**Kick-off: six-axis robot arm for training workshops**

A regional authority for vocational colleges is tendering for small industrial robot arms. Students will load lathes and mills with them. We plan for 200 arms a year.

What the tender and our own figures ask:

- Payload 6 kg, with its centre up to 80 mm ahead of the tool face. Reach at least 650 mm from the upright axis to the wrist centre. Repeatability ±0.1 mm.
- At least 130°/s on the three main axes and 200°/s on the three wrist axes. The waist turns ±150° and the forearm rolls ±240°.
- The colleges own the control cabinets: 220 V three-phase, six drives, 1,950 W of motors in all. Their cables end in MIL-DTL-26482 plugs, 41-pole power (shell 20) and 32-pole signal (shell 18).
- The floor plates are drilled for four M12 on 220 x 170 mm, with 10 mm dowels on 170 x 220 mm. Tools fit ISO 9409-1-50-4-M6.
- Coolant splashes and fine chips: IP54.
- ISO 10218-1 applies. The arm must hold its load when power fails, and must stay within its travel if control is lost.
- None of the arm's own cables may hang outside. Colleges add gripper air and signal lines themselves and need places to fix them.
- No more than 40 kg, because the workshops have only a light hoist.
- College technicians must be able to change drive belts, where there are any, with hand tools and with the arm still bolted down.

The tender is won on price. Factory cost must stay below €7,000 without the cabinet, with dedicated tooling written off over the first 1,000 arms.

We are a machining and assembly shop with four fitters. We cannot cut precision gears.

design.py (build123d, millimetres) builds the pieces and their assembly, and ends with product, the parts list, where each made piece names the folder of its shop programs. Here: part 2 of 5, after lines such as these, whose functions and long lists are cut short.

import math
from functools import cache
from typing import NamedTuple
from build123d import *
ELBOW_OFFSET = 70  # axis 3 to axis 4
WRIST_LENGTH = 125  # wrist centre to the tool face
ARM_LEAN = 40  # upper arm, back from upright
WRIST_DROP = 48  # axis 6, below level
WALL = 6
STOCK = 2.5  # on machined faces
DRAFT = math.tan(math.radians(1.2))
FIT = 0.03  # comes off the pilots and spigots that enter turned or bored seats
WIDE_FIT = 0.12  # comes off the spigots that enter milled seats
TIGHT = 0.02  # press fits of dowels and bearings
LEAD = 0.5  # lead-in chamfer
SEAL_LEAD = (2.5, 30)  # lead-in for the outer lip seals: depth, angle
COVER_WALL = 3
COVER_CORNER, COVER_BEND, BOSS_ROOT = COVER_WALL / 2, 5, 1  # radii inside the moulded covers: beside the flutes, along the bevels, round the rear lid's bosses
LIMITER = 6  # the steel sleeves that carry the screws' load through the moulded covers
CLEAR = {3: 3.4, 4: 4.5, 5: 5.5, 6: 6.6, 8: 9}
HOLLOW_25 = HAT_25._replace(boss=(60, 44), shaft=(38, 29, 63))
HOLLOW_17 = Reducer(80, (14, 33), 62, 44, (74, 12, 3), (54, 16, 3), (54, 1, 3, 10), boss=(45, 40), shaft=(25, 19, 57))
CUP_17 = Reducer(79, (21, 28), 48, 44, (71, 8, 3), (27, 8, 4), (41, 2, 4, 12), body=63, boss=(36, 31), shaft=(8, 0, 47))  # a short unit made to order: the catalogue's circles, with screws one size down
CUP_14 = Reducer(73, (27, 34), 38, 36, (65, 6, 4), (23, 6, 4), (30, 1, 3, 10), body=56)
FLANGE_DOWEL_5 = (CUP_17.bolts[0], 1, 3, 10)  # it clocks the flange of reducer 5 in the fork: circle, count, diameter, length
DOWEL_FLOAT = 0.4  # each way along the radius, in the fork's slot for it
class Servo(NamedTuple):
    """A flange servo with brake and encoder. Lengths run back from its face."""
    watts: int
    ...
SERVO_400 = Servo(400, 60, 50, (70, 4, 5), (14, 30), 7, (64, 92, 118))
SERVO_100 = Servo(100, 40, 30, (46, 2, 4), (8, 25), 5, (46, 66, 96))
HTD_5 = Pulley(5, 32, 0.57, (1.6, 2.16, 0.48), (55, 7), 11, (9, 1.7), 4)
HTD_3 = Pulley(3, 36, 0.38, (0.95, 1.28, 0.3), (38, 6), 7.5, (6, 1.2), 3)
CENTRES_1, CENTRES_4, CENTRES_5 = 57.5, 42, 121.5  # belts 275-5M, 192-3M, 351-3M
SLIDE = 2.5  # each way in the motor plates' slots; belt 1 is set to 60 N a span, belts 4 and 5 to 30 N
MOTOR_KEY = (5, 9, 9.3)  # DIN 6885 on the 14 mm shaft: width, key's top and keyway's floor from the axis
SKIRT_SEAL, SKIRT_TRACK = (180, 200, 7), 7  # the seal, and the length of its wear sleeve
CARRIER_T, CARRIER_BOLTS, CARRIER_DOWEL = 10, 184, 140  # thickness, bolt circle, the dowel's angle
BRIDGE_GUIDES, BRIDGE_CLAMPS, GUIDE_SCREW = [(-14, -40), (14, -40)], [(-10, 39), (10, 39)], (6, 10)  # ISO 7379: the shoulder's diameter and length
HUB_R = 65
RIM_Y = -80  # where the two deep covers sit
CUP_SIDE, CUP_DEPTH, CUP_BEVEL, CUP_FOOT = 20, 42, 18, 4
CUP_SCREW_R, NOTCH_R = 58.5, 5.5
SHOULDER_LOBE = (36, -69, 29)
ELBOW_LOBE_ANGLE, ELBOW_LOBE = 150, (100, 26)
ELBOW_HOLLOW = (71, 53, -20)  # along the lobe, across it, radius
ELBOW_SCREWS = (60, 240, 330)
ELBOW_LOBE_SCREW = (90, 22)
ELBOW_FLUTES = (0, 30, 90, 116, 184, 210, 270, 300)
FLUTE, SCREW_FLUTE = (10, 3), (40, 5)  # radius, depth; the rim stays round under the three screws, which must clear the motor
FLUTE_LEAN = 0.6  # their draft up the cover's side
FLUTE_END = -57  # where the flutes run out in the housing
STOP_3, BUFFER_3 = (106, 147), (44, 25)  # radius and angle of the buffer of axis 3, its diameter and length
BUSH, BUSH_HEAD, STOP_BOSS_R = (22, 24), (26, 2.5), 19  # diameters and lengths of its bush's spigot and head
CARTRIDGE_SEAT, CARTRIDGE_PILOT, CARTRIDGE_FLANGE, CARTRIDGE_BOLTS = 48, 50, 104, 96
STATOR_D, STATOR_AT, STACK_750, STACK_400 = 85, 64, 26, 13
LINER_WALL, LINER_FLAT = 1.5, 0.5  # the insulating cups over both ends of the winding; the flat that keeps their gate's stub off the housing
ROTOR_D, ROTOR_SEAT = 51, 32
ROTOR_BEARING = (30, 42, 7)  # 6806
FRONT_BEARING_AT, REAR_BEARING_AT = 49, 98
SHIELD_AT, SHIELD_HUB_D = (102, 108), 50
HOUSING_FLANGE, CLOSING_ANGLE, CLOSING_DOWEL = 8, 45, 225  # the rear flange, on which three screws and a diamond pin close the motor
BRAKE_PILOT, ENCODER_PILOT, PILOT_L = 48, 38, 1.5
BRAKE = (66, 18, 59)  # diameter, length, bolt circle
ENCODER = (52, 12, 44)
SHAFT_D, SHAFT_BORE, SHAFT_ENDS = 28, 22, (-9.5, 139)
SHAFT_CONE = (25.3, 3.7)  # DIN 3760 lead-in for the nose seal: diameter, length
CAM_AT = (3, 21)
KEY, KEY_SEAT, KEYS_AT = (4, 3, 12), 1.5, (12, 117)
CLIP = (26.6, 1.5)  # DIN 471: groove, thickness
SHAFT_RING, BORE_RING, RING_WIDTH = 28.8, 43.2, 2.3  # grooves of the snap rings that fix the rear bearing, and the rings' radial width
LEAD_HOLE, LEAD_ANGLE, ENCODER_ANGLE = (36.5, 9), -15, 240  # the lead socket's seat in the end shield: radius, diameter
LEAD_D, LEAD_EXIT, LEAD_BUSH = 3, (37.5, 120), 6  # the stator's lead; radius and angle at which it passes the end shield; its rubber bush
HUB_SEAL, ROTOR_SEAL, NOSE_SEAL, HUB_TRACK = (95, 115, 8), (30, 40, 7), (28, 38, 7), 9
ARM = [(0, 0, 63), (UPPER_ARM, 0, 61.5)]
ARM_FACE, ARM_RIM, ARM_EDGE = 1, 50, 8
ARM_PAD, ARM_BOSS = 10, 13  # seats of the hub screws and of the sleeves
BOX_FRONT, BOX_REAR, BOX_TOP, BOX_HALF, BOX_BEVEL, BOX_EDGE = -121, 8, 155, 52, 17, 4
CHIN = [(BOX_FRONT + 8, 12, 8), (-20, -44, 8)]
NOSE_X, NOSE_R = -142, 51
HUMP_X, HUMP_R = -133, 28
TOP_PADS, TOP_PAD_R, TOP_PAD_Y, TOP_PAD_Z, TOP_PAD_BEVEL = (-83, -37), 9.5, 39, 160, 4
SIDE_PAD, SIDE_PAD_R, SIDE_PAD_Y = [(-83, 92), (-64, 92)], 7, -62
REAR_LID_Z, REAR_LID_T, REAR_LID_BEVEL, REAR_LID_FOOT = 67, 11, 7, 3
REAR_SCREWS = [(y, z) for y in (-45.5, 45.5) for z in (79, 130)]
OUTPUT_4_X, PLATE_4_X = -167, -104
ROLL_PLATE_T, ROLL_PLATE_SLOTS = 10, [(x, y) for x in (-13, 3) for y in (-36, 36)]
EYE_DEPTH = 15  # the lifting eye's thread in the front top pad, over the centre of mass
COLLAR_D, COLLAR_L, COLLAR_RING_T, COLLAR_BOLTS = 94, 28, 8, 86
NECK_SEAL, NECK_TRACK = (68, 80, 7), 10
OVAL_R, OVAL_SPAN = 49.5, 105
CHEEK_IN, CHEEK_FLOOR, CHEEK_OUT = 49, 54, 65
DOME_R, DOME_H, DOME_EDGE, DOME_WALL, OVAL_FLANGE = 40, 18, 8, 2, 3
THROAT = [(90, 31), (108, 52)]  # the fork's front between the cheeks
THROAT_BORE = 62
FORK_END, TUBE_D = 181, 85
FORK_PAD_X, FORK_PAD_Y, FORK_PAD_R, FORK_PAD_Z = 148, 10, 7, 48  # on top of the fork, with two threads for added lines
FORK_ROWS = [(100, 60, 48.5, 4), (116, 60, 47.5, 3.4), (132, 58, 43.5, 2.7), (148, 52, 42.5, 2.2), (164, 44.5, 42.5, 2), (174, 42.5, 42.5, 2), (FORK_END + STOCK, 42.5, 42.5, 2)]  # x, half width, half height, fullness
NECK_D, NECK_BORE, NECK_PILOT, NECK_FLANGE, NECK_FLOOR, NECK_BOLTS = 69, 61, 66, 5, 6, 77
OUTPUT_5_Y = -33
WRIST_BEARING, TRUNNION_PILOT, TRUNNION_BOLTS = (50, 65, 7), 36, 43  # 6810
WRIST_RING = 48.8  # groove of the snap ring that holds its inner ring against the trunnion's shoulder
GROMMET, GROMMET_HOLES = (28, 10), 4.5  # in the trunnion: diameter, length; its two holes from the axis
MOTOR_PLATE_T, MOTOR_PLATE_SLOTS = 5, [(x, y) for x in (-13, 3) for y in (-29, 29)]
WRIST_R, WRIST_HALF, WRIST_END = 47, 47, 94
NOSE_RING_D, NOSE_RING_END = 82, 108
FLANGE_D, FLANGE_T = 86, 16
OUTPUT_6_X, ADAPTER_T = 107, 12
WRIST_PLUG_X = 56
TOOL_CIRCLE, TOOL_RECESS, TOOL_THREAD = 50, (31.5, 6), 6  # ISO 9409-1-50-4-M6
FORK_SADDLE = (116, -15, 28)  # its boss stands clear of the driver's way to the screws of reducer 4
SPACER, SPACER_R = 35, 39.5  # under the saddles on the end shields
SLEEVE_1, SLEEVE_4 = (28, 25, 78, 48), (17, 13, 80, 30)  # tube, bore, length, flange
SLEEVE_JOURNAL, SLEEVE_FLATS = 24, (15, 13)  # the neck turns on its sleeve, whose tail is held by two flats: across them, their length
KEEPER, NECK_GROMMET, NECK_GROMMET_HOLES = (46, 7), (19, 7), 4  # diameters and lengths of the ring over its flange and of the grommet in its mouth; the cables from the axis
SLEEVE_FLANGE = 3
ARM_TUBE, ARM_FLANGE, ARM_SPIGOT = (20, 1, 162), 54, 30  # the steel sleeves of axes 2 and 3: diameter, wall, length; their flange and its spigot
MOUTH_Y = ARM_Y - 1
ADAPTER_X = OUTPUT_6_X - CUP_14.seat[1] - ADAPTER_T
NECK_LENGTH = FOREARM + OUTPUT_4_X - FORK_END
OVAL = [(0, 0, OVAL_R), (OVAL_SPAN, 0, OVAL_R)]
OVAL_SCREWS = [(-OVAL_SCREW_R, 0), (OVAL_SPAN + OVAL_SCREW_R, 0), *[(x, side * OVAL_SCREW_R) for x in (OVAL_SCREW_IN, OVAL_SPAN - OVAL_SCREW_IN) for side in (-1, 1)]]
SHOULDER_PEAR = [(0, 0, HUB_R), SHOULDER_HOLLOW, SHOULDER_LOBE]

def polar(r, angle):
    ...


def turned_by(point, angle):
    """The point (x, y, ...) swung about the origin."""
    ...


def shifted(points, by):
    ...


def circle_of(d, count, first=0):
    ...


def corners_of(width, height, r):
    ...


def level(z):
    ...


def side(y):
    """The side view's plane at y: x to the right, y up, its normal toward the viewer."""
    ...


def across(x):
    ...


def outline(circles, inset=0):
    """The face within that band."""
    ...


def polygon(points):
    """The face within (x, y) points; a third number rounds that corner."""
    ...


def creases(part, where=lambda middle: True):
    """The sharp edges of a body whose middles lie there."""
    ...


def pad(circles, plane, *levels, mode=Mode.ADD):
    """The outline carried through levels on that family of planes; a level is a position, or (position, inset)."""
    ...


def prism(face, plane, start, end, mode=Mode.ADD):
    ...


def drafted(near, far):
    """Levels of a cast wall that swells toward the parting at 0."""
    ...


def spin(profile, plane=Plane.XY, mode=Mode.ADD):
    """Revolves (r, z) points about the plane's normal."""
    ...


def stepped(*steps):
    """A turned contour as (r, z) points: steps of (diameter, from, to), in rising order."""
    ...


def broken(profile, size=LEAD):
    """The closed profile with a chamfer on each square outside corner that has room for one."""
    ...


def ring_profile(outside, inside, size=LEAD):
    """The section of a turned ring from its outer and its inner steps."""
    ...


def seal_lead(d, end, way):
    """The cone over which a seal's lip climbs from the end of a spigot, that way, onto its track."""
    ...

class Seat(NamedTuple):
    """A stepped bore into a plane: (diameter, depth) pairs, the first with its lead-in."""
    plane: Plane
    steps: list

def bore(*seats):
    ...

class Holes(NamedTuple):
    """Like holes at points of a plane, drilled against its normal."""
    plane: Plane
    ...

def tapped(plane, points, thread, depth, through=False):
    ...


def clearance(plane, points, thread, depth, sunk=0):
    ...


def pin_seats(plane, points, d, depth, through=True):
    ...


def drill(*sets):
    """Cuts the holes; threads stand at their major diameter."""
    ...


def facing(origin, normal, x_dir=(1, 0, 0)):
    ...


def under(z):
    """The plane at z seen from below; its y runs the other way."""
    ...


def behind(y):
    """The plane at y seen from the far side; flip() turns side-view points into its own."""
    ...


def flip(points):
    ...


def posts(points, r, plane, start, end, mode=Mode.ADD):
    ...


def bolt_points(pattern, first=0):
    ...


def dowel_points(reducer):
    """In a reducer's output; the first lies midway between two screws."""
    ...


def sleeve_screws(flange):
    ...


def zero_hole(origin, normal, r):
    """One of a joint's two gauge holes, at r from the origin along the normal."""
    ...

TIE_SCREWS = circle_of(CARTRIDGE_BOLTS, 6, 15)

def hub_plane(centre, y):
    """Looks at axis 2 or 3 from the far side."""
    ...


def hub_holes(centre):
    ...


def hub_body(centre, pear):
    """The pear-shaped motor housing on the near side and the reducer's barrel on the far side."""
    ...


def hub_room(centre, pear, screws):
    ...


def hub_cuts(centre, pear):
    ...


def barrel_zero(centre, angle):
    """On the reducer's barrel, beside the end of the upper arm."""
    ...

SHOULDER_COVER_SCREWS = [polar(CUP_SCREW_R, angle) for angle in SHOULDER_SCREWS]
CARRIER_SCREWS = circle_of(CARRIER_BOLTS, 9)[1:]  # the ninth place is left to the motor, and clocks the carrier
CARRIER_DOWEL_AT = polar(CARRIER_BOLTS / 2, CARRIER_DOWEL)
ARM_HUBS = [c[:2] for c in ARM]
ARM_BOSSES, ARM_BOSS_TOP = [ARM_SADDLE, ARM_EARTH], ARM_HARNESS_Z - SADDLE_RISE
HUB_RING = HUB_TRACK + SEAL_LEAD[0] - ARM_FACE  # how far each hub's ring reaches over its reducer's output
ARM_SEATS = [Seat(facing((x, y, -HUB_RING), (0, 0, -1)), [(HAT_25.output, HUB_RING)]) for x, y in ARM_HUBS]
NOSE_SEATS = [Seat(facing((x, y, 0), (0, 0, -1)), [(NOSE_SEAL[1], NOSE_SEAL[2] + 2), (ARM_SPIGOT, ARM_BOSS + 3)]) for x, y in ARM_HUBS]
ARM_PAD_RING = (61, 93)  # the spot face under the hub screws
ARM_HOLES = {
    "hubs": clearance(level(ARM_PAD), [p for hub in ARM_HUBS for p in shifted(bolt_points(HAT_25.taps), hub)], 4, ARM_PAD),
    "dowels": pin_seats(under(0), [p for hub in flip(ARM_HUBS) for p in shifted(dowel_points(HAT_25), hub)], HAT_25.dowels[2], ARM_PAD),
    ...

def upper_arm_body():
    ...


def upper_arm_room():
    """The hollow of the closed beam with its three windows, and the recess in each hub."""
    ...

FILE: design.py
@cache
def make_upper_arm():
    with BuildPart() as arm:
        add(upper_arm_body())
        add(upper_arm_room(), mode=Mode.SUBTRACT)
        pad(ARM, level, (ARM_RIM, -5), (ARM_RIM + 5, -5), mode=Mode.SUBTRACT)
        posts(ARM_BOSSES, 8, level, ARM_BOSS_TOP, ARM_BOSS_TOP + 5, Mode.SUBTRACT)
        ring, (inner, outer) = HUB_SEAL[0] / 2, (d / 2 for d in ARM_PAD_RING)
        for x, y in ARM_HUBS:
            at = Plane((x, y, 0))
            spin([(0, ARM_BOSS), (inner, ARM_BOSS), (inner, ARM_PAD), (outer, ARM_PAD), (outer, 20), (0, 20)], at, Mode.SUBTRACT)
            spin([(0, -HUB_RING), *seal_lead(HUB_SEAL[0], -HUB_RING, 1), (ring, ARM_FACE), (ring + 5, ARM_FACE), (ring + 5, -15), (0, -15)], at, Mode.SUBTRACT)
        bore(*ARM_SEATS, *NOSE_SEATS)
        drill(*ARM_HOLES.values())
    return arm.part


# ================================================================ elbow housing
ELBOW_PEAR = [(0, 0, HUB_R), *[turned_by(c, ELBOW_LOBE_ANGLE) for c in (flip([ELBOW_HOLLOW])[0], (ELBOW_LOBE[0], 0, ELBOW_LOBE[1]), ELBOW_HOLLOW)]]
ELBOW_LOBE_SCREWS = [turned_by((ELBOW_LOBE_SCREW[0], way * ELBOW_LOBE_SCREW[1]), ELBOW_LOBE_ANGLE) for way in (-1, 1)]
ELBOW_COVER_SCREWS = [polar(CUP_SCREW_R, angle) for angle in ELBOW_SCREWS] + ELBOW_LOBE_SCREWS
BOX_SIDE = [(BOX_FRONT + 8, BOX_TOP - 8, 8), *CHIN, (BOX_REAR + STOCK - 8, 0, 8), (BOX_REAR + STOCK - 7.5, BOX_TOP - 7.5, 7.5)]
REAR_LID = [(BOX_HALF - 9, REAR_LID_Z + 9, 9), (BOX_HALF - 9, BOX_TOP - BOX_BEVEL - 4, 9), (BOX_HALF - BOX_BEVEL - 4, BOX_TOP - 9, 9)]
REAR_LID += [(-y, z, r) for y, z, r in REAR_LID[::-1]]
MOTOR_4_Z = ELBOW_OFFSET + CENTRES_4
NOSE_PLANE = facing((NOSE_X, 0, ELBOW_OFFSET), (-1, 0, 0), (0, 0, 1))
NOSE_DEPTH = OUTPUT_4_X + HOLLOW_17.seat[1] - NOSE_X
PLATE_4_PLANE = facing((PLATE_4_X, 0, MOTOR_4_Z), (1, 0, 0), (0, 0, 1))
PLATE_4_SEAT = shifted(corners_of(88, 40, 10), (0, MOTOR_4_Z - 5))
TOP_PAD = [(0, -TOP_PAD_Y, TOP_PAD_R), (0, 0, TOP_PAD_R + 1), (0, TOP_PAD_Y, TOP_PAD_R), (0, 0, TOP_PAD_R + 1)]
STOP_3_AT, EYE_AT = polar(*STOP_3), [(TOP_PADS[0], 0)]
BUSH_SEAT = Seat(hub_plane(STOP_3_AT, MOUTH_Y), [BUSH])
FLUTES_AT = [polar(HUB_R + FLUTE[0] - FLUTE[1], angle) for angle in ELBOW_FLUTES]
NOSE_SEAT = Seat(NOSE_PLANE, [(HOLLOW_17.flange, NOSE_DEPTH), (HOLLOW_17.boss[0] + 2, NOSE_DEPTH + 12)])
ELBOW_HOLES = {
    **hub_holes((0, 0)),
    "cover": tapped(side(RIM_Y), ELBOW_COVER_SCREWS, 4, 10),
    "reducer 4": tapped(NOSE_PLANE.offset(-NOSE_DEPTH), bolt_points(HOLLOW_17.bolts), 3, 8.5),
    "collar": tapped(NOSE_PLANE, circle_of(COLLAR_BOLTS, 4, 45), 3, 9),
    "motor plate": tapped(PLATE_4_PLANE, ROLL_PLATE_SLOTS, 4, 12),
    "lid": tapped(across(BOX_REAR), REAR_SCREWS, 4, 9),
    "stop": tapped(BUSH_SEAT.plane.offset(-BUSH[1]), [(0, 0)], 8, 15.5),
    "side pad": tapped(side(SIDE_PAD_Y), SIDE_PAD, 4, 9),
    "top pads": tapped(level(TOP_PAD_Z), [(x, y) for x in TOP_PADS for y in (-26, 26)], 4, 6),
    "eye": tapped(level(TOP_PAD_Z), EYE_AT, 8, EYE_DEPTH, True),
    "zero 3": barrel_zero((0, 0), 90 - ARM_LEAN),
    "zero 4": zero_hole((NOSE_X + 6, 0, ELBOW_OFFSET), (0, 1, 0), NOSE_R),
}


def elbow_box(inset):
    eave, half = BOX_TOP - BOX_BEVEL - 0.4 * inset, BOX_HALF - inset
    gable = [(half + 1, -100), (half + 1, eave - 1), (half - BOX_BEVEL - 3, eave + BOX_BEVEL + 3)]
    with BuildPart() as box:
        pad(BOX_SIDE, side, *[(y, swell + min(inset, 5)) for y, swell in drafted(-half, half)])
        prism(polygon(gable + [(-y, z) for y, z in gable[::-1]]), across, -200, 100, Mode.INTERSECT)
        fillet(creases(box.part), 2.2 if inset else BOX_EDGE)
    return box.part


def housing_flutes(wall):
    """The cover's flutes run on into the housing and fade out; with a wall, the ribs behind them."""
    r, depth = FLUTE
    for angle in ELBOW_FLUTES:
        rows = (RIM_Y - STOCK - 1, depth), (RIM_Y, depth - 0.1), (FLUTE_END, -1)
        loft([side(y) * outline([(*polar(HUB_R + r - deep, angle), r + wall)]) for y, deep in rows], ruled=True, mode=Mode.SUBTRACT)


@cache
def elbow_body():
    with BuildPart() as hub:
        hub_body((0, 0), ELBOW_PEAR)
    with BuildPart() as hump:
        pad([(0, ELBOW_OFFSET + 10, HUMP_R + 4), (0, MOTOR_4_Z, HUMP_R)], across, HUMP_X - 1, BOX_FRONT + 3)
        prism(polygon([(HUMP_X, 0), (HUMP_X + 1, 45), (-200, 0), (HUMP_X + 1, -45)]), level, 0, 200, Mode.SUBTRACT)
        fillet(creases(hump.part, lambda at: at.X < HUMP_X + 1), 4)
    with BuildPart() as body:
        add(elbow_box(0))
        add(hub.part)
        fillet(body.edges(Select.NEW), 3)
        spin([(0, STOCK), (NOSE_R, STOCK), (NOSE_R, -30), (0, -30)], NOSE_PLANE)
        add(hump.part)
        fillet(body.edges(Select.NEW), 3)
        for x in TOP_PADS:
            pad(shifted(TOP_PAD, (x, 0)), level, BOX_TOP - BOX_BEVEL - 2, BOX_TOP + 1, (TOP_PAD_Z + 2, TOP_PAD_BEVEL))
        pad([(*p, SIDE_PAD_R) for p in SIDE_PAD], side, (SIDE_PAD_Y - 2, 0), (1 - BOX_HALF, -0.5))
        fillet(body.edges(Select.NEW), 2)
        pad([(*STOP_3_AT, STOP_BOSS_R)], side, (BOX_HALF - 1, -0.3), (MOUTH_Y + STOCK, 0))
        housing_flutes(0)
    return body.part


@cache
def elbow_room():
    wall = NOSE_X + NOSE_DEPTH
    with BuildPart() as room:
        add(elbow_box(WALL))
        pad([(0, ELBOW_OFFSET, 28), (0, MOTOR_4_Z, HUMP_R - WALL)], across, HUMP_X + WALL, BOX_FRONT + 10)
        spin([(0, STOCK), *stepped((HOLLOW_17.flange - 2 * STOCK, STOCK, STOCK - NOSE_DEPTH), (HOLLOW_17.boss[0] - 2, STOCK - NOSE_DEPTH, -30)), (0, -30)], NOSE_PLANE)
        for way in (-1, 1):
            pad(shifted(corners_of(24, 30, 3), (way * 40, MOTOR_4_Z - 5)), across, wall, PLATE_4_X + 2, mode=Mode.SUBTRACT)
        pad([(y, z, r + 5) for y, z, r in REAR_LID], across, (BOX_REAR - 8, 11), (BOX_REAR + STOCK, 11))
        posts(REAR_SCREWS, 5.5, across, BOX_REAR - 14, BOX_REAR + STOCK, Mode.SUBTRACT)
        spin([(0, -23), (8.5, -23), (8.5, -10), (STOP_BOSS_R, -2), (STOP_BOSS_R, BUSH[1]), (0, BUSH[1])], BUSH_SEAT.plane.offset(-BUSH[1]), Mode.SUBTRACT)
        pad([(*EYE_AT[0], 9)], level, (TOP_PAD_Z - EYE_DEPTH, 1), (BOX_TOP, -1), mode=Mode.SUBTRACT)
        hub_room((0, 0), ELBOW_PEAR, ELBOW_COVER_SCREWS)
        housing_flutes(5)
    return room.part


@cache
def make_elbow_housing():
    with BuildPart() as elbow:
        add(elbow_body())
        add(elbow_room(), mode=Mode.SUBTRACT)
        hub_cuts((0, 0), ELBOW_PEAR)
        pad([(0, 0, NOSE_R + 5)], NOSE_PLANE.offset, 0, 5, mode=Mode.SUBTRACT)
        bore(NOSE_SEAT)
        prism(polygon([(-60, REAR_LID_Z), (60, REAR_LID_Z), (60, 170), (-60, 170)]), across, BOX_REAR, BOX_REAR + 6, Mode.SUBTRACT)
        pad(PLATE_4_SEAT, across, PLATE_4_X, PLATE_4_X + 4, mode=Mode.SUBTRACT)
        prism(outline(corners_of(400, 200, 1)), level, TOP_PAD_Z, TOP_PAD_Z + 5, Mode.SUBTRACT)
        pad([(*p, SIDE_PAD_R + 1) for p in SIDE_PAD], side, SIDE_PAD_Y - 5, SIDE_PAD_Y, mode=Mode.SUBTRACT)
        posts([STOP_3_AT], STOP_BOSS_R + 1, side, MOUTH_Y, MOUTH_Y + 5, Mode.SUBTRACT)
        bore(BUSH_SEAT)
        drill(*ELBOW_HOLES.values())
    return elbow.part


# ================================================================ forearm fork
FORK_END_PLANE = facing((FORK_END, 0, 0), (1, 0, 0), (0, 0, 1))
PLATE_5_PLANE = facing((CENTRES_5, -CHEEK_FLOOR, 0), (0, -1, 0))
CHEEK_POCKET_R, CHEEK_BOSS_R, FAR_FLOOR = 44, 4.5, CHEEK_IN + 2 + WRIST_BEARING[2]
FORK_WINDOWS = shifted(corners_of(47, 46, 5), (CENTRES_5 - 0.5, 0)), shifted(corners_of(38, 68, 11), (CENTRES_5 - 1, 0))
FORK_SEATS = {
    "reducer": Seat(side(-CHEEK_FLOOR), [(CUP_17.body, CHEEK_FLOOR - CHEEK_IN + 0.5)]),
    "bearing": Seat(behind(FAR_FLOOR), [(WRIST_BEARING[1], FAR_FLOOR - CHEEK_IN + 0.5)]),  # H7 and plain: the ring floats, and reducer 5 locates the wrist
    "neck": Seat(FORK_END_PLANE, [(NECK_PILOT, 6)]),
    "throat": Seat(facing((THROAT[0][0], 0, 0), (-1, 0, 0), (0, 0, 1)), [(THROAT_BORE, 9)]),
}
DOWEL_SLOT = [(FLANGE_DOWEL_5[0] / 2 + way * DOWEL_FLOAT, 0, FLANGE_DOWEL_5[2] / 2) for way in (-1, 1)]
FORK_HOLES = {
    "near cover": tapped(side(-CHEEK_OUT), OVAL_SCREWS, 4, 9),
    "far cover": tapped(behind(CHEEK_OUT), OVAL_SCREWS, 4, 9),
    "reducer": tapped(side(-CHEEK_FLOOR), bolt_points(CUP_17.bolts, 22.5), 3, CHEEK_FLOOR - CHEEK_IN, True),
    "motor plate": tapped(PLATE_5_PLANE, MOTOR_PLATE_SLOTS, 4, 8.5),
    "saddle": tapped(facing(FORK_SADDLE, (0, 1, 0)), [(0, 0)], 4, 9),
    "pad": tapped(level(FORK_PAD_Z), [(FORK_PAD_X, -FORK_PAD_Y), (FORK_PAD_X, FORK_PAD_Y)], 4, 6),
    "neck": tapped(FORK_END_PLANE, circle_of(NECK_BOLTS, 12, 15), 4, 10.5),
    "dowel": Holes(FORK_END_PLANE, [(NECK_BOLTS / 2, 0)], 4 - TIGHT, 8, "ream", False),
    "zero 4": zero_hole((FORK_END - 7, 0, 0), (0, 1, 0), TUBE_D / 2),
    "zero 5": zero_hole((0, (CHEEK_IN + FAR_FLOOR) / 2, 0), (0, 0, 1), OVAL_R + 0.3),
}


def fork_section(x, half_width, half_height, fullness):
    """A rounded section across the forearm: an ellipse at fullness 2, squarer above."""
    swell = lambda v: math.copysign(abs(v) ** (2 / fullness), v)
    points = [(x, half_width * swell(c), half_height * swell(s)) for c, s in circle_of(2, 24, 7.5)]
    return Face(Wire(Edge.make_spline(points, periodic=True, parameters=list(range(25)))))


def throat(inset=0):
    """The side view of the gap in which the wrist swings."""
    edge = [(x + inset, z) for x, z in THROAT] + [(THROAT[1][0] + inset, 70), (-80, 70)]
    return polygon(edge + flip(edge)[::-1])


@cache
def fork_body():
    with BuildPart() as body:
        pad(OVAL, side, *drafted(-CHEEK_OUT - STOCK, CHEEK_OUT + STOCK))
        loft([fork_section(*row) for row in FORK_ROWS])
        middle = (FORK_PAD_X, 0, FORK_PAD_R + 0.3)
        pad([(FORK_PAD_X, -FORK_PAD_Y, FORK_PAD_R), middle, (FORK_PAD_X, FORK_PAD_Y, FORK_PAD_R), middle], level, FORK_PAD_Z - 10, FORK_PAD_Z + STOCK)
    return body.part


@cache
def fork_room():
    """The hollow for motor 5 and the harness, with its windows in both cheeks."""
    with BuildPart() as room:
        loft([fork_section(x, min(w - WALL, CHEEK_FLOOR - 9), h - WALL, n) for x, w, h, n in [(92, *FORK_ROWS[0][1:]), *FORK_ROWS[1:5]]])
        prism(throat(WALL + 1), side, -70, 70, Mode.SUBTRACT)
        pad([(0, 0, THROAT_BORE / 2 - 2)], across, THROAT[0][0] - 1, 110)
        pad([(0, 0, NECK_PILOT / 2 - 2)], across, 150, FORK_ROWS[-1][0])
        for way, window in zip((-1, 1), FORK_WINDOWS):
            pad(window, side, way * 30, way * (CHEEK_OUT + STOCK))
        prism(throat(), side, -CHEEK_IN, CHEEK_IN)
        x, y, z = FORK_SADDLE
        pad([(x, z, 5), (x + 4, z + 20, 10)], side, y - 13, y, mode=Mode.SUBTRACT)
    return room.part


@cache
def cheek_pocket():
    """The pocket under an oval cover, with the bosses of its screws left standing."""
    face = outline(OVAL, OVAL_R - CHEEK_POCKET_R).cut(*[outline([(x, y, CHEEK_BOSS_R)]) for x, y in OVAL_SCREWS]).face()
    on_wall = lambda v: abs(math.hypot(v.X - min(max(v.X, 0), OVAL_SPAN), v.Y) - CHEEK_POCKET_R) < 0.01
    return face.fillet_2d(3.5, [v for v in face.vertices() if on_wall(v) and min(math.dist((v.X, v.Y), p) for p in OVAL_SCREWS) < CHEEK_BOSS_R + 0.01])


@cache
def make_fork():
    with BuildPart() as fork:
        add(fork_body())
        add(fork_room(), mode=Mode.SUBTRACT)
        for way in (-1, 1):
            pad(OVAL, side, (way * CHEEK_OUT, -3), (way * (CHEEK_OUT + 5), -3), mode=Mode.SUBTRACT)
        for floor, rim in ((-CHEEK_FLOOR, -CHEEK_OUT), (FAR_FLOOR, CHEEK_OUT)):
            prism(cheek_pocket(), side, floor, rim, Mode.SUBTRACT)
        pad([(0, 0, 50)], across, FORK_END, FORK_END + 5, mode=Mode.SUBTRACT)
        pad([(FORK_PAD_X, way * FORK_PAD_Y, FORK_PAD_R + 1) for way in (-1, 1)], level, FORK_PAD_Z, FORK_PAD_Z + 5, mode=Mode.SUBTRACT)
        bore(*FORK_SEATS.values())
        pad(DOWEL_SLOT, side, -CHEEK_FLOOR, -CHEEK_IN, mode=Mode.SUBTRACT)
        drill(*FORK_HOLES.values())
    return fork.part


# ================================================================ wrist housing
WRIST_MOUTH = facing((WRIST_END, 0, 0), (1, 0, 0), (0, 0, 1))
WRIST_WEB_Y = OUTPUT_5_Y + 6
WRIST_PLUG_PLANE = facing((WRIST_PLUG_X, 0, WRIST_R - 0.38), (0, 0, 1))
WRIST_SEATS = {
    "reducer 5": Seat(side(-WRIST_HALF), [(CUP_17.body + 2, WRIST_HALF + OUTPUT_5_Y - 2), (CUP_17.output, WRIST_HALF + OUTPUT_5_Y)]),
    "trunnion": Seat(behind(WRIST_HALF), [(TRUNNION_PILOT, 11)]),
    "drive 6": Seat(WRIST_MOUTH, [(CUP_14.flange, WRIST_END - ADAPTER_X)]),
}
WEB_SPOT = TRUNNION_PILOT - 1  # the spot face under the screws of reducer 5
WRIST_PINS = [turned_by(p, 22.5) for p in dowel_points(CUP_17)]
WRIST_HOLES = {
    "reducer 5": clearance(side(OUTPUT_5_Y), bolt_points(CUP_17.taps, 22.5), 4, 6),
    "dowel": Holes(side(OUTPUT_5_Y), WRIST_PINS[:1], CUP_17.dowels[2] - TIGHT, 8, "ream"),
    "diamond pin": pin_seats(side(OUTPUT_5_Y), WRIST_PINS[1:], CUP_17.dowels[2], 8),
    "trunnion": tapped(behind(WRIST_HALF), circle_of(TRUNNION_BOLTS, 4, 45), 3, 10, True),
    "drive 6": tapped(WRIST_MOUTH.offset(ADAPTER_X - WRIST_END), bolt_points(CUP_14.bolts, 30), 4, 9.5),
    "plug": tapped(WRIST_PLUG_PLANE, [(0, 0)], 5, 19, True),
    "zero 5": zero_hole((0, WRIST_HALF - 5, 0), (-polar(1, WRIST_DROP)[1], 0, -polar(1, WRIST_DROP)[0]), WRIST_R - 0.35),
    "zero 6": zero_hole((WRIST_END - 6, 0, 0), (0, 1, 0), WRIST_R - 0.1),
}


@cache
def wrist_body():
    with BuildPart() as body:
        pad([(0, 0, WRIST_R - 0.5)], side, *drafted(-WRIST_HALF - 2, WRIST_HALF + 2))
        spin([(0, 0), (WRIST_R - 1, 0), (WRIST_R, WRIST_END + STOCK), (0, WRIST_END + STOCK)], across(0))
    return body.part


@cache
def wrist_room():
    with BuildPart() as room:
        pad([(0, 0, WRIST_R - 5)], side, WRIST_WEB_Y + 2, WRIST_HALF - 10)
        fillet(creases(room.part), 3)
        spin([(0, 0), (WRIST_R - WALL, 0), (WRIST_R - WALL, ADAPTER_X - 20), *stepped((57, ADAPTER_X - 13, ADAPTER_X + STOCK), (CUP_14.flange - 4, ADAPTER_X + STOCK, WRIST_END + STOCK)), (0, WRIST_END + STOCK)], across(0))
        pad([(0, 0, CUP_17.body / 2 + 7)], side, -60, WRIST_WEB_Y + 2, mode=Mode.SUBTRACT)
        pad([(0, 0, 30)], side, WRIST_HALF - 10, 60, mode=Mode.SUBTRACT)
        pad([(0, 0, TRUNNION_PILOT / 2 - 2)], side, 0, WRIST_HALF + 2)
    return room.part


@cache
def make_wrist_housing():
    with BuildPart() as wrist:
        add(wrist_body())
        add(wrist_room(), mode=Mode.SUBTRACT)
        for way in (-1, 1):
            pad([(0, 0, WRIST_R + 5)], side, way * WRIST_HALF, way * (WRIST_HALF + 5), mode=Mode.SUBTRACT)
        pad([(0, 0, WEB_SPOT / 2)], side, WRIST_WEB_Y, 0, mode=Mode.SUBTRACT)
        pad([(0, 0, WRIST_R + 5)], across, WRIST_END, WRIST_END + 5, mode=Mode.SUBTRACT)
        bore(*WRIST_SEATS.values())
        drill(*WRIST_HOLES.values())
    return wrist.part


# ================================================================ moulded covers: an outer body less its room; z = 0 on the gasket, z outward
def limiter_holes(screws, foot):
    return Holes(level(foot), screws, LIMITER - 0.08, foot)


def notch(point, r, start, end, outward):
    """A screw's recess, open toward the cover's edge."""
    (x, y), reach = point, 12 / math.hypot(*outward)
    pad([(x, y, r), (x + outward[0] * reach, y + outward[1] * reach, r + 3)], level, (start, 0), (end, DRAFT * (start - end)), mode=Mode.SUBTRACT)


def flute(angle, r, depth, foot):
    """A scallop up the elbow cover's side and over its bevel."""
    rows = (foot, 0, 0), (CUP_SIDE, FLUTE_LEAN, 0.4), (CUP_DEPTH + 1, CUP_BEVEL + 0.5, 0.9)
    loft([level(z) * outline([(*polar(HUB_R + r - depth - inset, angle), r + grow)]) for z, inset, grow in rows], ruled=True, mode=Mode.SUBTRACT)


def cup_levels(wall):
    return (-bool(wall), wall), (CUP_SIDE - wall / 3, wall + 0.5), (CUP_DEPTH - wall, CUP_BEVEL + wall / 2)

def flute_back(angle, r, depth, wall):
    """The ridge behind a scallop, inside the cover: it follows the side and the bevel, and bends smoothly between them."""
    foot, knee, top = (Vector(HUB_R - depth - inset - FLUTE_LEAN * (z > 0), 0, z) for z, inset in cup_levels(wall))
    up, on, r = (knee - foot).normalized(), (top - knee).normalized(), r + wall + 1
    out, mitre = (Vector(v.Z, 0, -v.X).normalized() for v in (up, up + on))
    corner = knee + mitre * (r / mitre.dot(out))
    start = corner - up * 2 * CUP_SIDE
    with BuildLine(mode=Mode.PRIVATE) as path:
        FilletPolyline(start, corner, corner + on * 1.5 * CUP_DEPTH, radius=r + COVER_BEND)
    add(Solid.sweep(Plane(start, out, up) * outline([(0, 0, r)]), path.wire()).rotate(Axis.Z, angle), mode=Mode.SUBTRACT)


def deep_cup(pear, screws, outward, flutes, wall):
    """The bevelled cup over motor 2 or 3; with a wall, the room in it."""
    ridged = wall and flutes
    with BuildPart() as cup:
        pad(pear, level, *cup_levels(wall))
        if ridged:
            fillet(creases(cup.part, lambda at: at.Z > 0.5), COVER_BEND)
        else:
            fillet(cup.edges().group_by(Axis.Z)[-1], 3)
        for angle, r, depth, foot in flutes:
            if ridged:
                flute_back(angle, r, depth, wall)
            else:
                flute(angle, r, depth, foot)
        for point, way in zip(screws, outward):
            notch(point, NOTCH_R + 0.8 * wall, -2 if wall else CUP_FOOT, CUP_DEPTH + 1, way)
        if ridged or not flutes:
            fillet(creases(cup.part, lambda at: at.Z > 0.5), COVER_CORNER if ridged else 1)
        if not wall:
            drill(limiter_holes(screws, CUP_FOOT))
    return cup.part


def hollowed(form, wall):
    with BuildPart() as cover:
        add(form(0))
        add(form(wall), mode=Mode.SUBTRACT)
    return cover.part


@cache
def shoulder_cup(wall):
    return deep_cup(SHOULDER_PEAR, SHOULDER_COVER_SCREWS, SHOULDER_COVER_SCREWS, (), wall)


@cache
def make_shoulder_cover():
    return hollowed(shoulder_cup, COVER_WALL)


@cache
def elbow_cup(wall):
    outward = ELBOW_COVER_SCREWS[:3] + [polar(1, ELBOW_LOBE_ANGLE + way * 80) for way in (-1, 1)]
    flutes = [(angle, *FLUTE, -0.5) for angle in ELBOW_FLUTES] + [(angle, *SCREW_FLUTE, CUP_FOOT) for angle in ELBOW_SCREWS]
    return deep_cup(ELBOW_PEAR, ELBOW_COVER_SCREWS, outward, flutes, wall)


@cache
def make_elbow_cover():
    return hollowed(elbow_cup, COVER_WALL)


@cache
def oval_dome(wall):
    with BuildPart() as dome:
        pad(OVAL, level, (-bool(wall), OVAL_R - DOME_R + wall), (DOME_H - wall, OVAL_R - DOME_R + 1 + wall))
        fillet(dome.edges().group_by(Axis.Z)[-1], DOME_EDGE - wall)
        if not wall:
            pad(OVAL, level, 0, OVAL_FLANGE)
            fillet(creases(dome.part, lambda at: at.Z > 1), 0.8)
            drill(limiter_holes(OVAL_SCREWS, OVAL_FLANGE))
    return dome.part


@cache
def make_oval_cover():
    return hollowed(oval_dome, DOME_WALL)


@cache
def rear_shell(wall):
    with BuildPart() as shell:
        pad(REAR_LID, level, (-bool(wall), wall), (REAR_LID_T - REAR_LID_BEVEL - wall / 2, wall + 0.1), (REAR_LID_T - wall, REAR_LID_BEVEL + wall / 2))
        if wall:
            fillet(creases(shell.part, lambda at: at.Z > 0), COVER_BEND)
        for y, z in REAR_SCREWS:
            notch((y, z), NOTCH_R - 0.5 + 0.8 * wall, -2 if wall else REAR_LID_FOOT, REAR_LID_T + 1, (y, 0))
        if wall:
            fillet(creases(shell.part, lambda at: at.Z > -0.5), BOSS_ROOT)
        else:
            drill(limiter_holes(REAR_SCREWS, REAR_LID_FOOT))
    return shell.part


@cache
def make_rear_lid():
    return hollowed(rear_shell, COVER_WALL)


# ================================================================ turned pieces: a section, and the holes that follow
def turned(section, *holes):
    with BuildPart() as piece:
        spin(section)
        drill(*holes)
    return piece.part


# Carrier of drive 1: closes the turret from below; z = 0 on the reducer's flange
CARRIER = ring_profile([(SKIRT_SEAL[1] - WIDE_FIT, 0, CARRIER_T)], [(HOLLOW_25.boss[0], 0, CARRIER_T)])
CARRIER_HOLES = {
    "turret": clearance(under(0), CARRIER_SCREWS, 5, CARRIER_T, 5.2),
    "reducer": tapped(under(0), bolt_points(HOLLOW_25.bolts), 4, CARRIER_T, True),
    "bridge": tapped(under(0), flip(shifted(BRIDGE_GUIDES + BRIDGE_CLAMPS, (CENTRES_1, 0))), 5, CARRIER_T, True),
    "dowel": Holes(under(0), flip([CARRIER_DOWEL_AT]), 4, CARRIER_T, "ream"),
}


@cache
def make_carrier():
    return turned(CARRIER, *CARRIER_HOLES.values())


# Bush of the buffer of axis 3; z = 0 on the boss. Its spigot takes the bending, and its head keeps the buffer on
BUSH_TOP = BUFFER_3[1] + BUSH_HEAD[1]
STOP_BUSH = ring_profile([(BUSH[0] - FIT, -BUSH[1], BUFFER_3[1]), (BUSH_HEAD[0], BUFFER_3[1], BUSH_TOP)], [(8.5, -BUSH[1], BUSH_TOP)])


@cache
def make_stop_bush():
    return turned(STOP_BUSH)


# Motor cartridge of axes 2 and 3; z = 0 on the reducer's output face
# The rear bearing is fixed on the shaft and in the end shield; the front one slides in the housing, on a wave washer
HOUSING_NOSE, HOUSING_RING_AT = CARTRIDGE_SEAT - 9, CARTRIDGE_SEAT - 4
WASHER_AT, BEARING_FLOOR = FRONT_BEARING_AT - 1.1, FRONT_BEARING_AT + ROTOR_BEARING[2]
MOTOR_HOUSING = ring_profile(
    [(CARTRIDGE_PILOT - FIT, HOUSING_NOSE, CARTRIDGE_SEAT), (CARTRIDGE_FLANGE, CARTRIDGE_SEAT, SHIELD_AT[0])],
    [(ROTOR_SEAL[1], HOUSING_NOSE, HOUSING_NOSE + ROTOR_SEAL[2]), (37, HOUSING_NOSE + ROTOR_SEAL[2], WASHER_AT), (ROTOR_BEARING[1], WASHER_AT, BEARING_FLOOR),
     (STATOR_D, BEARING_FLOOR, SHIELD_AT[0])])
HOUSING_WAIST = (STATOR_D + 5, BEARING_FLOOR, SHIELD_AT[0] - HOUSING_FLANGE)
HOUSING_GROOVE = (CARTRIDGE_PILOT - 2.3, HOUSING_RING_AT - 1, HOUSING_RING_AT + 1)  # for a 1.5 mm O-ring
CLOSING_SCREWS, CLOSING_DOWEL_AT = circle_of(CARTRIDGE_BOLTS, 3, CLOSING_ANGLE), polar(CARTRIDGE_BOLTS / 2, CLOSING_DOWEL)
HOUSING_HOLES = {
    "front ties": clearance(under(CARTRIDGE_SEAT), flip(TIE_SCREWS), 4, BEARING_FLOOR - CARTRIDGE_SEAT),
    "ties": clearance(level(SHIELD_AT[0]), TIE_SCREWS, 4, HOUSING_FLANGE),
    "shield": tapped(level(SHIELD_AT[0]), CLOSING_SCREWS, 3, HOUSING_FLANGE, True),
    "dowel": pin_seats(level(SHIELD_AT[0]), [CLOSING_DOWEL_AT], 3, HOUSING_FLANGE),
}


def groove(root, start, end, outward=4):
    spin([(root / 2, start), (root / 2 + outward, start), (root / 2 + outward, end), (root / 2, end)], mode=Mode.SUBTRACT)


@cache
def make_motor_housing():
    with BuildPart() as housing:
        spin(MOTOR_HOUSING)
        groove(*HOUSING_WAIST, outward=10)
        groove(*HOUSING_GROOVE)
        drill(*HOUSING_HOLES.values())
    return housing.part


SHIELD_HUB, SHIELD_NOSE, SHIELD_LIP, SHIELD_TOP = REAR_BEARING_AT - 4, SHIELD_AT[0] - 3, REAR_BEARING_AT + ROTOR_BEARING[2], SHIELD_AT[1] + PILOT_L
END_SHIELD = ring_profile([(SHIELD_HUB_D, SHIELD_HUB, SHIELD_NOSE), (STATOR_D - FIT, SHIELD_NOSE, SHIELD_AT[0]), (CARTRIDGE_FLANGE, *SHIELD_AT), (BRAKE_PILOT - FIT, SHIELD_AT[1], SHIELD_TOP)],
                          [(ROTOR_BEARING[1], SHIELD_HUB, SHIELD_LIP), (39.5, SHIELD_LIP, SHIELD_TOP)])
SHIELD_GROOVE = (BORE_RING, REAR_BEARING_AT - CLIP[1] - 0.05, REAR_BEARING_AT)
BRAKE_SCREWS, ENCODER_SCREWS = circle_of(BRAKE[2], 3, 30), circle_of(ENCODER[2], 2)
LOBE_ANGLES = {2: math.degrees(math.atan2(SHOULDER_LOBE[1], SHOULDER_LOBE[0])), 3: ELBOW_LOBE_ANGLE}
SHIELD_HOLES = {
    "ties": clearance(level(SHIELD_AT[1]), TIE_SCREWS, 4, SHIELD_AT[1] - SHIELD_AT[0]),
    "brake": tapped(level(SHIELD_AT[1]), BRAKE_SCREWS, 3, SHIELD_AT[1] - SHIELD_NOSE, True),
    "spacers": tapped(level(SHIELD_AT[1]), [polar(SPACER_R, angle) for angle in LOBE_ANGLES.values()], 4, SHIELD_AT[1] - SHIELD_NOSE, True),
    "lead": Holes(level(SHIELD_AT[1]), [polar(LEAD_HOLE[0], LEAD_ANGLE)], LEAD_HOLE[1], SHIELD_AT[1] - SHIELD_NOSE, "ream"),
    "bush": Holes(level(SHIELD_AT[1]), [polar(*LEAD_EXIT)], LEAD_BUSH, SHIELD_AT[1] - SHIELD_NOSE),
    "housing": clearance(level(SHIELD_AT[1]), CLOSING_SCREWS, 3, SHIELD_AT[1] - SHIELD_AT[0]),
    "dowel": Holes(level(SHIELD_AT[1]), [CLOSING_DOWEL_AT], 3, SHIELD_AT[1] - SHIELD_AT[0], "ream"),
    "racks": tapped(level(SHIELD_AT[1]), [polar(CARTRIDGE_BOLTS / 2, angle) for angle in LOBE_ANGLES.values()], 3, SHIELD_AT[1] - SHIELD_AT[0], True),
}


@cache
def make_end_shield():
    with BuildPart() as shield:
        spin(END_SHIELD)
        groove(*SHIELD_GROOVE, outward=-4)
        drill(*SHIELD_HOLES.values())
    return shield.part


# Liner of a winding's end; z = 0 at its rim. The front one also sets the stator's depth while its glue cures
LINER, LINER_DEPTH = [(0, 0, STATOR_D / 2 - 0.15)], STATOR_AT - BEARING_FLOOR
LINER_GATE = LINER[0][2] - LINER_FLAT


@cache
def liner_cup(wall):
    with BuildPart() as cup:
        foot, top, taper, corner = -bool(wall), LINER_DEPTH - wall, DRAFT * LINER_DEPTH, 1.5 * LINER_WALL - wall
        pad(LINER, level, (foot, wall), (top, wall + taper))
        fillet(cup.edges().group_by(Axis.Z)[-1], corner)
        flat = LINER_GATE - wall
        prism(polygon([(-STATOR_D, foot), (flat, foot), (flat - taper, top, corner), (-STATOR_D, top)]), across, -STATOR_D, STATOR_D, Mode.INTERSECT)
        if not wall:
            for point, d in (((0, 0), SHIELD_HUB_D + 0.3), (polar(*LEAD_EXIT), LEAD_D + 1)):
                posts([point], d / 2, level, LINER_DEPTH - LINER_WALL, LINER_DEPTH, Mode.SUBTRACT)
    return cup.part


@cache
def make_winding_liner():
    return hollowed(liner_cup, LINER_WALL)


JOURNAL, SEAL_TRACK = ROTOR_BEARING[0] + 0.01, ROTOR_SEAL[0] - 0.1  # k6, h11: the front bearing passes over the track without touching it
SHAFT_STEPS = [(SHAFT_D - FIT, SHAFT_ENDS[0], CAM_AT[1]), (SEAL_TRACK, CAM_AT[1], WASHER_AT), (JOURNAL, WASHER_AT, BEARING_FLOOR), (ROTOR_SEAT + 1.5, BEARING_FLOOR, STATOR_AT),
               (ROTOR_SEAT - 0.05, STATOR_AT, REAR_BEARING_AT), (JOURNAL, REAR_BEARING_AT, SHIELD_AT[1]), (SHAFT_D - FIT, SHIELD_AT[1], SHAFT_ENDS[1])]
SHAFT_GROOVES = (CLIP[0], CAM_AT[0] - CLIP[1] - 0.1, CAM_AT[0]), (SHAFT_RING, SHIELD_LIP, SHIELD_LIP + CLIP[1] + 0.05)
KEY_FLOOR = SHAFT_D / 2 - KEY_SEAT


def shaft_section(steps):
    (r, nose), *rest = stepped(*steps)
    return broken([(SHAFT_CONE[0] / 2, nose), (r, nose + SHAFT_CONE[1]), *rest, *stepped((SHAFT_BORE, *SHAFT_ENDS))[::-1]], 0.3)


def key_outline(z, width=KEY[0] - TIGHT):
    return [(0, z + way * (KEY[2] - KEY[0]) / 2, width / 2) for way in (-1, 1)]


@cache
def make_rotor_shaft():
    with BuildPart() as shaft:
        spin(shaft_section(SHAFT_STEPS))
        for each in SHAFT_GROOVES:
            groove(*each)
        for z in KEYS_AT:
            pad(key_outline(z), across, KEY_FLOOR, SHAFT_D, mode=Mode.SUBTRACT)
    return shaft.part


# Collar and its ring; z = 0 on the elbow's nose for the collar, and on the collar's front for the ring
COLLAR_SCREWS = ELBOW_HOLES["collar"].points
COLLAR = ring_profile([(COLLAR_D, 0, COLLAR_L)], [(HOLLOW_17.flange, 0, COLLAR_L)])
COLLAR_HOLES = {"screws": clearance(level(COLLAR_L), COLLAR_SCREWS, 3, COLLAR_L)}
COLLAR_RING = ring_profile([(HOLLOW_17.flange - FIT, -1.5, 0), (COLLAR_D, 0, COLLAR_RING_T)], [(NECK_D + 1, -1.5, COLLAR_RING_T)])
COLLAR_RING_HOLES = {"screws": clearance(level(COLLAR_RING_T), COLLAR_SCREWS, 3, COLLAR_RING_T, 3.2)}


@cache
def make_collar():
    return turned(COLLAR, *COLLAR_HOLES.values())


@cache
def make_collar_ring():
    return turned(COLLAR_RING, *COLLAR_RING_HOLES.values())


# Neck; z = 0 on the output of reducer 4, z toward the fork
NECK_LIP, NECK_SKIRT = 5, NECK_TRACK / 2 + SEAL_LEAD[0]
NECK = broken([*seal_lead(NECK_SEAL[0], -NECK_SKIRT, 1), (NECK_SEAL[0] / 2, NECK_TRACK / 2),
               *stepped((NECK_D, NECK_TRACK / 2, NECK_LENGTH - NECK_FLANGE), (TUBE_D, NECK_LENGTH - NECK_FLANGE, NECK_LENGTH), (NECK_PILOT - WIDE_FIT, NECK_LENGTH, NECK_LENGTH + NECK_LIP)),
               *stepped((HOLLOW_17.output, -NECK_SKIRT, 0), (SLEEVE_JOURNAL, 0, NECK_FLOOR), (NECK_BORE, NECK_FLOOR, NECK_LENGTH + NECK_LIP))[::-1]])
NECK_SCREWS = FORK_HOLES["neck"].points
NECK_HOLES = {
    "reducer": clearance(under(0), bolt_points(HOLLOW_17.taps), 3, NECK_FLOOR),
    "reducer dowel": pin_seats(under(0), dowel_points(HOLLOW_17), HOLLOW_17.dowels[2], NECK_FLOOR),
    "keeper": tapped(under(0), sleeve_screws(KEEPER[0]), 3, NECK_FLOOR, True),
    "fork": clearance(level(NECK_LENGTH), NECK_SCREWS, 4, NECK_FLANGE),
    "fork dowel": Holes(level(NECK_LENGTH), FORK_HOLES["dowel"].points, 4, NECK_FLANGE, "ream"),
}


@cache
def make_neck():
    return turned(NECK, *NECK_HOLES.values())


# Trunnion of axis 5; z = 0 on the wrist's far face. Its pilot is wide, so that the bearing centres it before its screws are tightened
TRUNNION_L, GROMMET_AT = FAR_FLOOR - WRIST_HALF, 2
TRUNNION = ring_profile([(TRUNNION_PILOT - WIDE_FIT, -5, 0), (WRIST_BEARING[0] + 0.01, 0, TRUNNION_L), (WRIST_BEARING[0] + 4, TRUNNION_L, TRUNNION_L + 3)],
                        [(GROMMET[0] - 4, -5, GROMMET_AT), (GROMMET[0], GROMMET_AT, TRUNNION_L + 3)])
WRIST_BEARING_AT = TRUNNION_L - WRIST_BEARING[2]
TRUNNION_GROOVE = (WRIST_RING, WRIST_BEARING_AT - CLIP[1] - 0.05, WRIST_BEARING_AT)
TRUNNION_HOLES = {"screws": clearance(level(TRUNNION_L + 3), WRIST_HOLES["trunnion"].points, 3, TRUNNION_L + 3)}


@cache
def make_trunnion():
    with BuildPart() as trunnion:
        spin(TRUNNION)
        groove(*TRUNNION_GROOVE)
        drill(*TRUNNION_HOLES.values())
    return trunnion.part


# Adapter between motor 6 and its reducer; z = 0 on the motor's face
DRIVE_6_SCREWS = WRIST_HOLES["drive 6"].points
CAM_6_SCREW = 4  # behind the reducer's flange
ADAPTER = ring_profile([(CUP_14.flange - FIT, 0, ADAPTER_T)], [(SERVO_100.pilot, 0, 4), (CUP_14.cup + 2, 4, ADAPTER_T)])
KEY_PLANE = facing((CUP_14.flange / 2, 0, ADAPTER_T - CAM_6_SCREW), (1, 0, 0), (0, 1, 0))  # the way to the cam's set screw, plugged to keep the grease in
ADAPTER_HOLES = {
    "through": clearance(under(0), DRIVE_6_SCREWS, 4, ADAPTER_T),
    "motor": tapped(under(0), flip(bolt_points(SERVO_100.bolts, -45)), 4, 8.5),
    "key": Holes(KEY_PLANE, [(0, 0)], 4.2, 20),
    "plug": tapped(KEY_PLANE, [(0, 0)], 5, 8, True),
}


@cache
def make_adapter():
    return turned(ADAPTER, *ADAPTER_HOLES.values())


# Nose ring and tool flange; z = 0 on the output of reducer 6, z toward the tool
NOSE_BACK, NOSE_FRONT = WRIST_END + 0.3 - OUTPUT_6_X, NOSE_RING_END - OUTPUT_6_X
NOSE_RING = ring_profile([(CUP_14.flange - FIT, -CUP_14.seat[0], NOSE_BACK), (NOSE_RING_D, NOSE_BACK, NOSE_FRONT)], [(CUP_14.body, -CUP_14.seat[0], -2.5), (CUP_14.output + 6, -2.5, NOSE_FRONT)])
NOSE_RING_HOLES = {"screws": clearance(level(NOSE_FRONT), DRIVE_6_SCREWS, 4, NOSE_FRONT + CUP_14.seat[0], 4.5)}


@cache
def make_nose_ring():
    return turned(NOSE_RING, *NOSE_RING_HOLES.values())


TOOL_FACE = WRIST_LENGTH - OUTPUT_6_X
TOOL_FLANGE = broken([(0, 0), (CUP_14.output / 2, 0), (CUP_14.output / 2, -2), *stepped((CUP_14.output + 5, -2, TOOL_FACE - FLANGE_T)), (FLANGE_D / 2, TOOL_FACE - FLANGE_T),
                      (FLANGE_D / 2, TOOL_FACE - 1.5), (FLANGE_D / 2 - 1.5, TOOL_FACE), (TOOL_RECESS[0] / 2, TOOL_FACE), (TOOL_RECESS[0] / 2, TOOL_FACE - TOOL_RECESS[1]), (0, TOOL_FACE - TOOL_RECESS[1])])
FLANGE_HOLES = {
    "tool": tapped(level(TOOL_FACE), circle_of(TOOL_CIRCLE, 4, 45), TOOL_THREAD, FLANGE_T, True),
    "pin": Holes(level(TOOL_FACE), [(TOOL_CIRCLE / 2, 0)], 6, 8, "ream", False),
    "reducer": clearance(level(TOOL_FACE - TOOL_RECESS[1]), bolt_points(CUP_14.taps), 4, TOOL_FACE - TOOL_RECESS[1], 4.2),
    "dowel": pin_seats(under(0), dowel_points(CUP_14), CUP_14.dowels[2], 6, False),
    "zero": zero_hole((0, 0, TOOL_FACE - FLANGE_T / 2), (0, -1, 0), FLANGE_D / 2),
}


@cache
def make_tool_flange():
    return turned(TOOL_FLANGE, *FLANGE_HOLES.values())


# Pulleys; z = 0 at the free end of the teeth. The two of a belt face each other, so that each hub guides one edge
def tip_radius(kind):
    return round(kind.pitch * kind.teeth / math.pi / 2 - kind.cord, 2)


def pulley_section(kind, bore, over=0):
    length = kind.face + kind.hub[1]
    return ring_profile([(2 * tip_radius(kind) + over, 0, kind.face), (kind.hub[0], kind.face, length)], [(bore, 0, length)], 0.3)


@cache
def toothed(kind):
    """The HTD form: each groove has a round root, flared flanks and rounded tips."""
    root, depth, tip = kind.groove
    r = tip_radius(kind) - tip
    aside = math.degrees(math.asin((root + tip + 0.02) / r))
    form = [(*polar(r, -aside), tip), (tip_radius(kind) - depth + root, 0, -root), (*polar(r, aside), tip)]
    return outline([turned_by(circle, 360 * k / kind.teeth) for k in range(kind.teeth) for circle in form])


def pulley_screws(kind, bore):
    """A set screw on the shaft's flat, and a second a quarter turn away where there is no key."""
    wall = (kind.hub[0] - bore) / 2
    relief = (kind.screw + 0.4, wall - 3 * kind.screw) if wall > 3 * kind.screw else ()
    return [Holes(facing((*polar(kind.hub[0] / 2, angle), kind.face + kind.hub[1] / 2), (*polar(1, angle), 0), (0, 0, 1)), [(0, 0)], kind.screw, wall + 1, "tap", True, relief) for angle in ((90,) if bore == SERVO_400.shaft[0] else (90, 0))]


def key_section(width, top):
    return polygon([(0, -width / 2), (top, -width / 2), (top, width / 2), (0, width / 2)])


def pulley(kind, bore):
    with BuildPart() as wheel:
        spin(pulley_section(kind, bore, over=1))
        prism(outline([(0, 0, kind.hub[0])]) - toothed(kind), level, 0, kind.face, Mode.SUBTRACT)
        drill(*pulley_screws(kind, bore))
    return wheel.part


def keyed_pulley(kind):
    with BuildPart() as wheel:
        add(pulley(kind, SERVO_400.shaft[0]))
        prism(key_section(MOTOR_KEY[0], MOTOR_KEY[2]), level, 0, kind.face + kind.hub[1], Mode.SUBTRACT)
    return wheel.part


@cache
def make_base_pulley():
    return pulley(HTD_5, HOLLOW_25.shaft[0])


@cache
def make_base_motor_pulley():
    return keyed_pulley(HTD_5)


@cache
def make_roll_motor_pulley():
    return keyed_pulley(HTD_3)


@cache
def make_roll_pulley():
    return pulley(HTD_3, HOLLOW_17.shaft[0])


@cache
def make_wrist_pulley():
    return pulley(HTD_3, SERVO_100.shaft[0])


# Cable sleeves, which keep the harness off the fast hollow shafts; z = 0 under the flange
def sleeve_section(sleeve, neck, mouth):
    """neck: its outside between tube and flange; mouth: its inside at that end."""
    tube, bore, length, flange = sleeve
    r, out = bore / 2, tube / 2 - 0.1
    return [(r + 0.5, -length), (out - 0.3, -length), (out, 0.3 - length), (out, neck[0][1] if neck else 0), *neck, (flange / 2, 0), (flange / 2, SLEEVE_FLANGE), *mouth, (r, 1.5 - length)]


def sleeve_holes(flange, thickness=SLEEVE_FLANGE):
    return clearance(level(thickness), sleeve_screws(flange), 3, thickness)


BASE_SLEEVE = sleeve_section(SLEEVE_1, [], [(SLEEVE_1[1] / 2 + 2, SLEEVE_FLANGE), (SLEEVE_1[1] / 2, SLEEVE_FLANGE - 2)])


@cache
def make_base_sleeve():
    return turned(BASE_SLEEVE, sleeve_holes(SLEEVE_1[3]))


# The neck's sleeve stands still with the elbow, and its grommet holds the inlet of the coil. The neck turns on its journal, and the keeper over its flange
# Sleeve and keeper are strung on the wrist's cables before these get their couplings, and go in and out with them
NECK_GROMMET_AT = SLEEVE_FLANGE - NECK_GROMMET[1]
NECK_SLEEVE = sleeve_section(SLEEVE_4, broken([(0, 0.5 - NECK_FLOOR), *stepped((SLEEVE_JOURNAL - 0.2, 0.5 - NECK_FLOOR, 0))])[1:],
                             [(NECK_GROMMET[0] / 2 + LEAD, SLEEVE_FLANGE), *stepped((NECK_GROMMET[0], SLEEVE_FLANGE - LEAD, NECK_GROMMET_AT)), (SLEEVE_4[1] / 2, NECK_GROMMET_AT)])
SLEEVE_KEEPER = ring_profile([(KEEPER[0], 0, KEEPER[1])], [(SLEEVE_4[3] + 1, 0, SLEEVE_FLANGE + 0.3), (SLEEVE_JOURNAL, SLEEVE_FLANGE + 0.3, KEEPER[1])])


@cache
def make_neck_sleeve():
    (tube, _, length, _), (flats, flat_length) = SLEEVE_4, SLEEVE_FLATS
    with BuildPart() as sleeve:
        spin(NECK_SLEEVE)
        with Locations(*[(0, way * (flats + tube) / 2, -length) for way in (-1, 1)]):
            Box(tube, tube, 2 * flat_length, mode=Mode.SUBTRACT)
    return sleeve.part


@cache
def make_sleeve_keeper():
    return turned(SLEEVE_KEEPER, sleeve_holes(*KEEPER))


# The sleeves of axes 2 and 3 are steel tubes, held at both ends: bonded into a flange on the upper arm, and turning in a guide behind the encoder
TUBE_R, TUBE_IN, TUBE_TOP = ARM_TUBE[0] / 2, ARM_TUBE[0] / 2 - ARM_TUBE[1], 5
GUIDE_FLANGE, GUIDE_AT = 4, SHIELD_AT[1] + BRAKE[1] + ENCODER[1]
GUIDE_FLOOR = ARM_TUBE[2] - TUBE_TOP - ARM_BOSS - GUIDE_AT + 0.5


def bell_mouth(floor, length):
    """Covers the tube's edge, and opens toward the cables' bend."""
    return [(TUBE_IN + 1.5, floor + length), (TUBE_IN, floor + length - 1.5), (TUBE_IN, floor)]


TUBE_FLANGE = broken([*stepped((ARM_SPIGOT - FIT, -2.5, 0), (ARM_FLANGE, 0, SLEEVE_FLANGE), (ARM_SPIGOT, SLEEVE_FLANGE, TUBE_TOP + 2)), *bell_mouth(TUBE_TOP, 2), (TUBE_R + 0.05, TUBE_TOP), (TUBE_R + 0.05, -2.5)])
TUBE_GUIDE = broken([*stepped((ENCODER_PILOT - 0.05, -PILOT_L, 0), (ENCODER[0], 0, GUIDE_FLANGE), (36, GUIDE_FLANGE, GUIDE_FLOOR + 3)), *bell_mouth(GUIDE_FLOOR, 3),
                     (TUBE_R + 0.15, GUIDE_FLOOR), (TUBE_R + 0.15, 3), (TUBE_R + 1.15, 2), (17, 2), (17, -PILOT_L)], 0.3)
GUIDE_HOLES = clearance(level(GUIDE_FLANGE), ENCODER_SCREWS, 3, GUIDE_FLANGE)


@cache
def make_arm_sleeve():
    return turned([(TUBE_R, -ARM_TUBE[2]), (TUBE_R, 0), (TUBE_IN, 0), (TUBE_IN, -ARM_TUBE[2])])


@cache
def make_sleeve_flange():
    return turned(TUBE_FLANGE, sleeve_holes(ARM_FLANGE))


@cache
def make_sleeve_guide():
    return turned(TUBE_GUIDE, GUIDE_HOLES)


# ================================================================ milled and printed pieces
def slot_outline(point, width=CLEAR[4]):
    return [(point[0] + way * SLIDE, point[1], width / 2) for way in (-1, 1)]


def notch_outline(end, width):
    return [(x, 0, width / 2) for x in (end - width, end)]


class MotorPlate(NamedTuple):
    """Carries a servo, and slides in its slots to tension the belt."""
    circles: list
    thickness: float
    slots: list
    servo: Servo
    notch: tuple = ()  # its end, its width

    @property
    def seat(self):
        return Seat(level(self.thickness), [(self.servo.pilot, self.thickness + 1)])

    @property
    def taps(self):
        return tapped(level(self.thickness), circle_of(self.servo.bolts[0], 4, 45), self.servo.bolts[2], self.thickness, True)
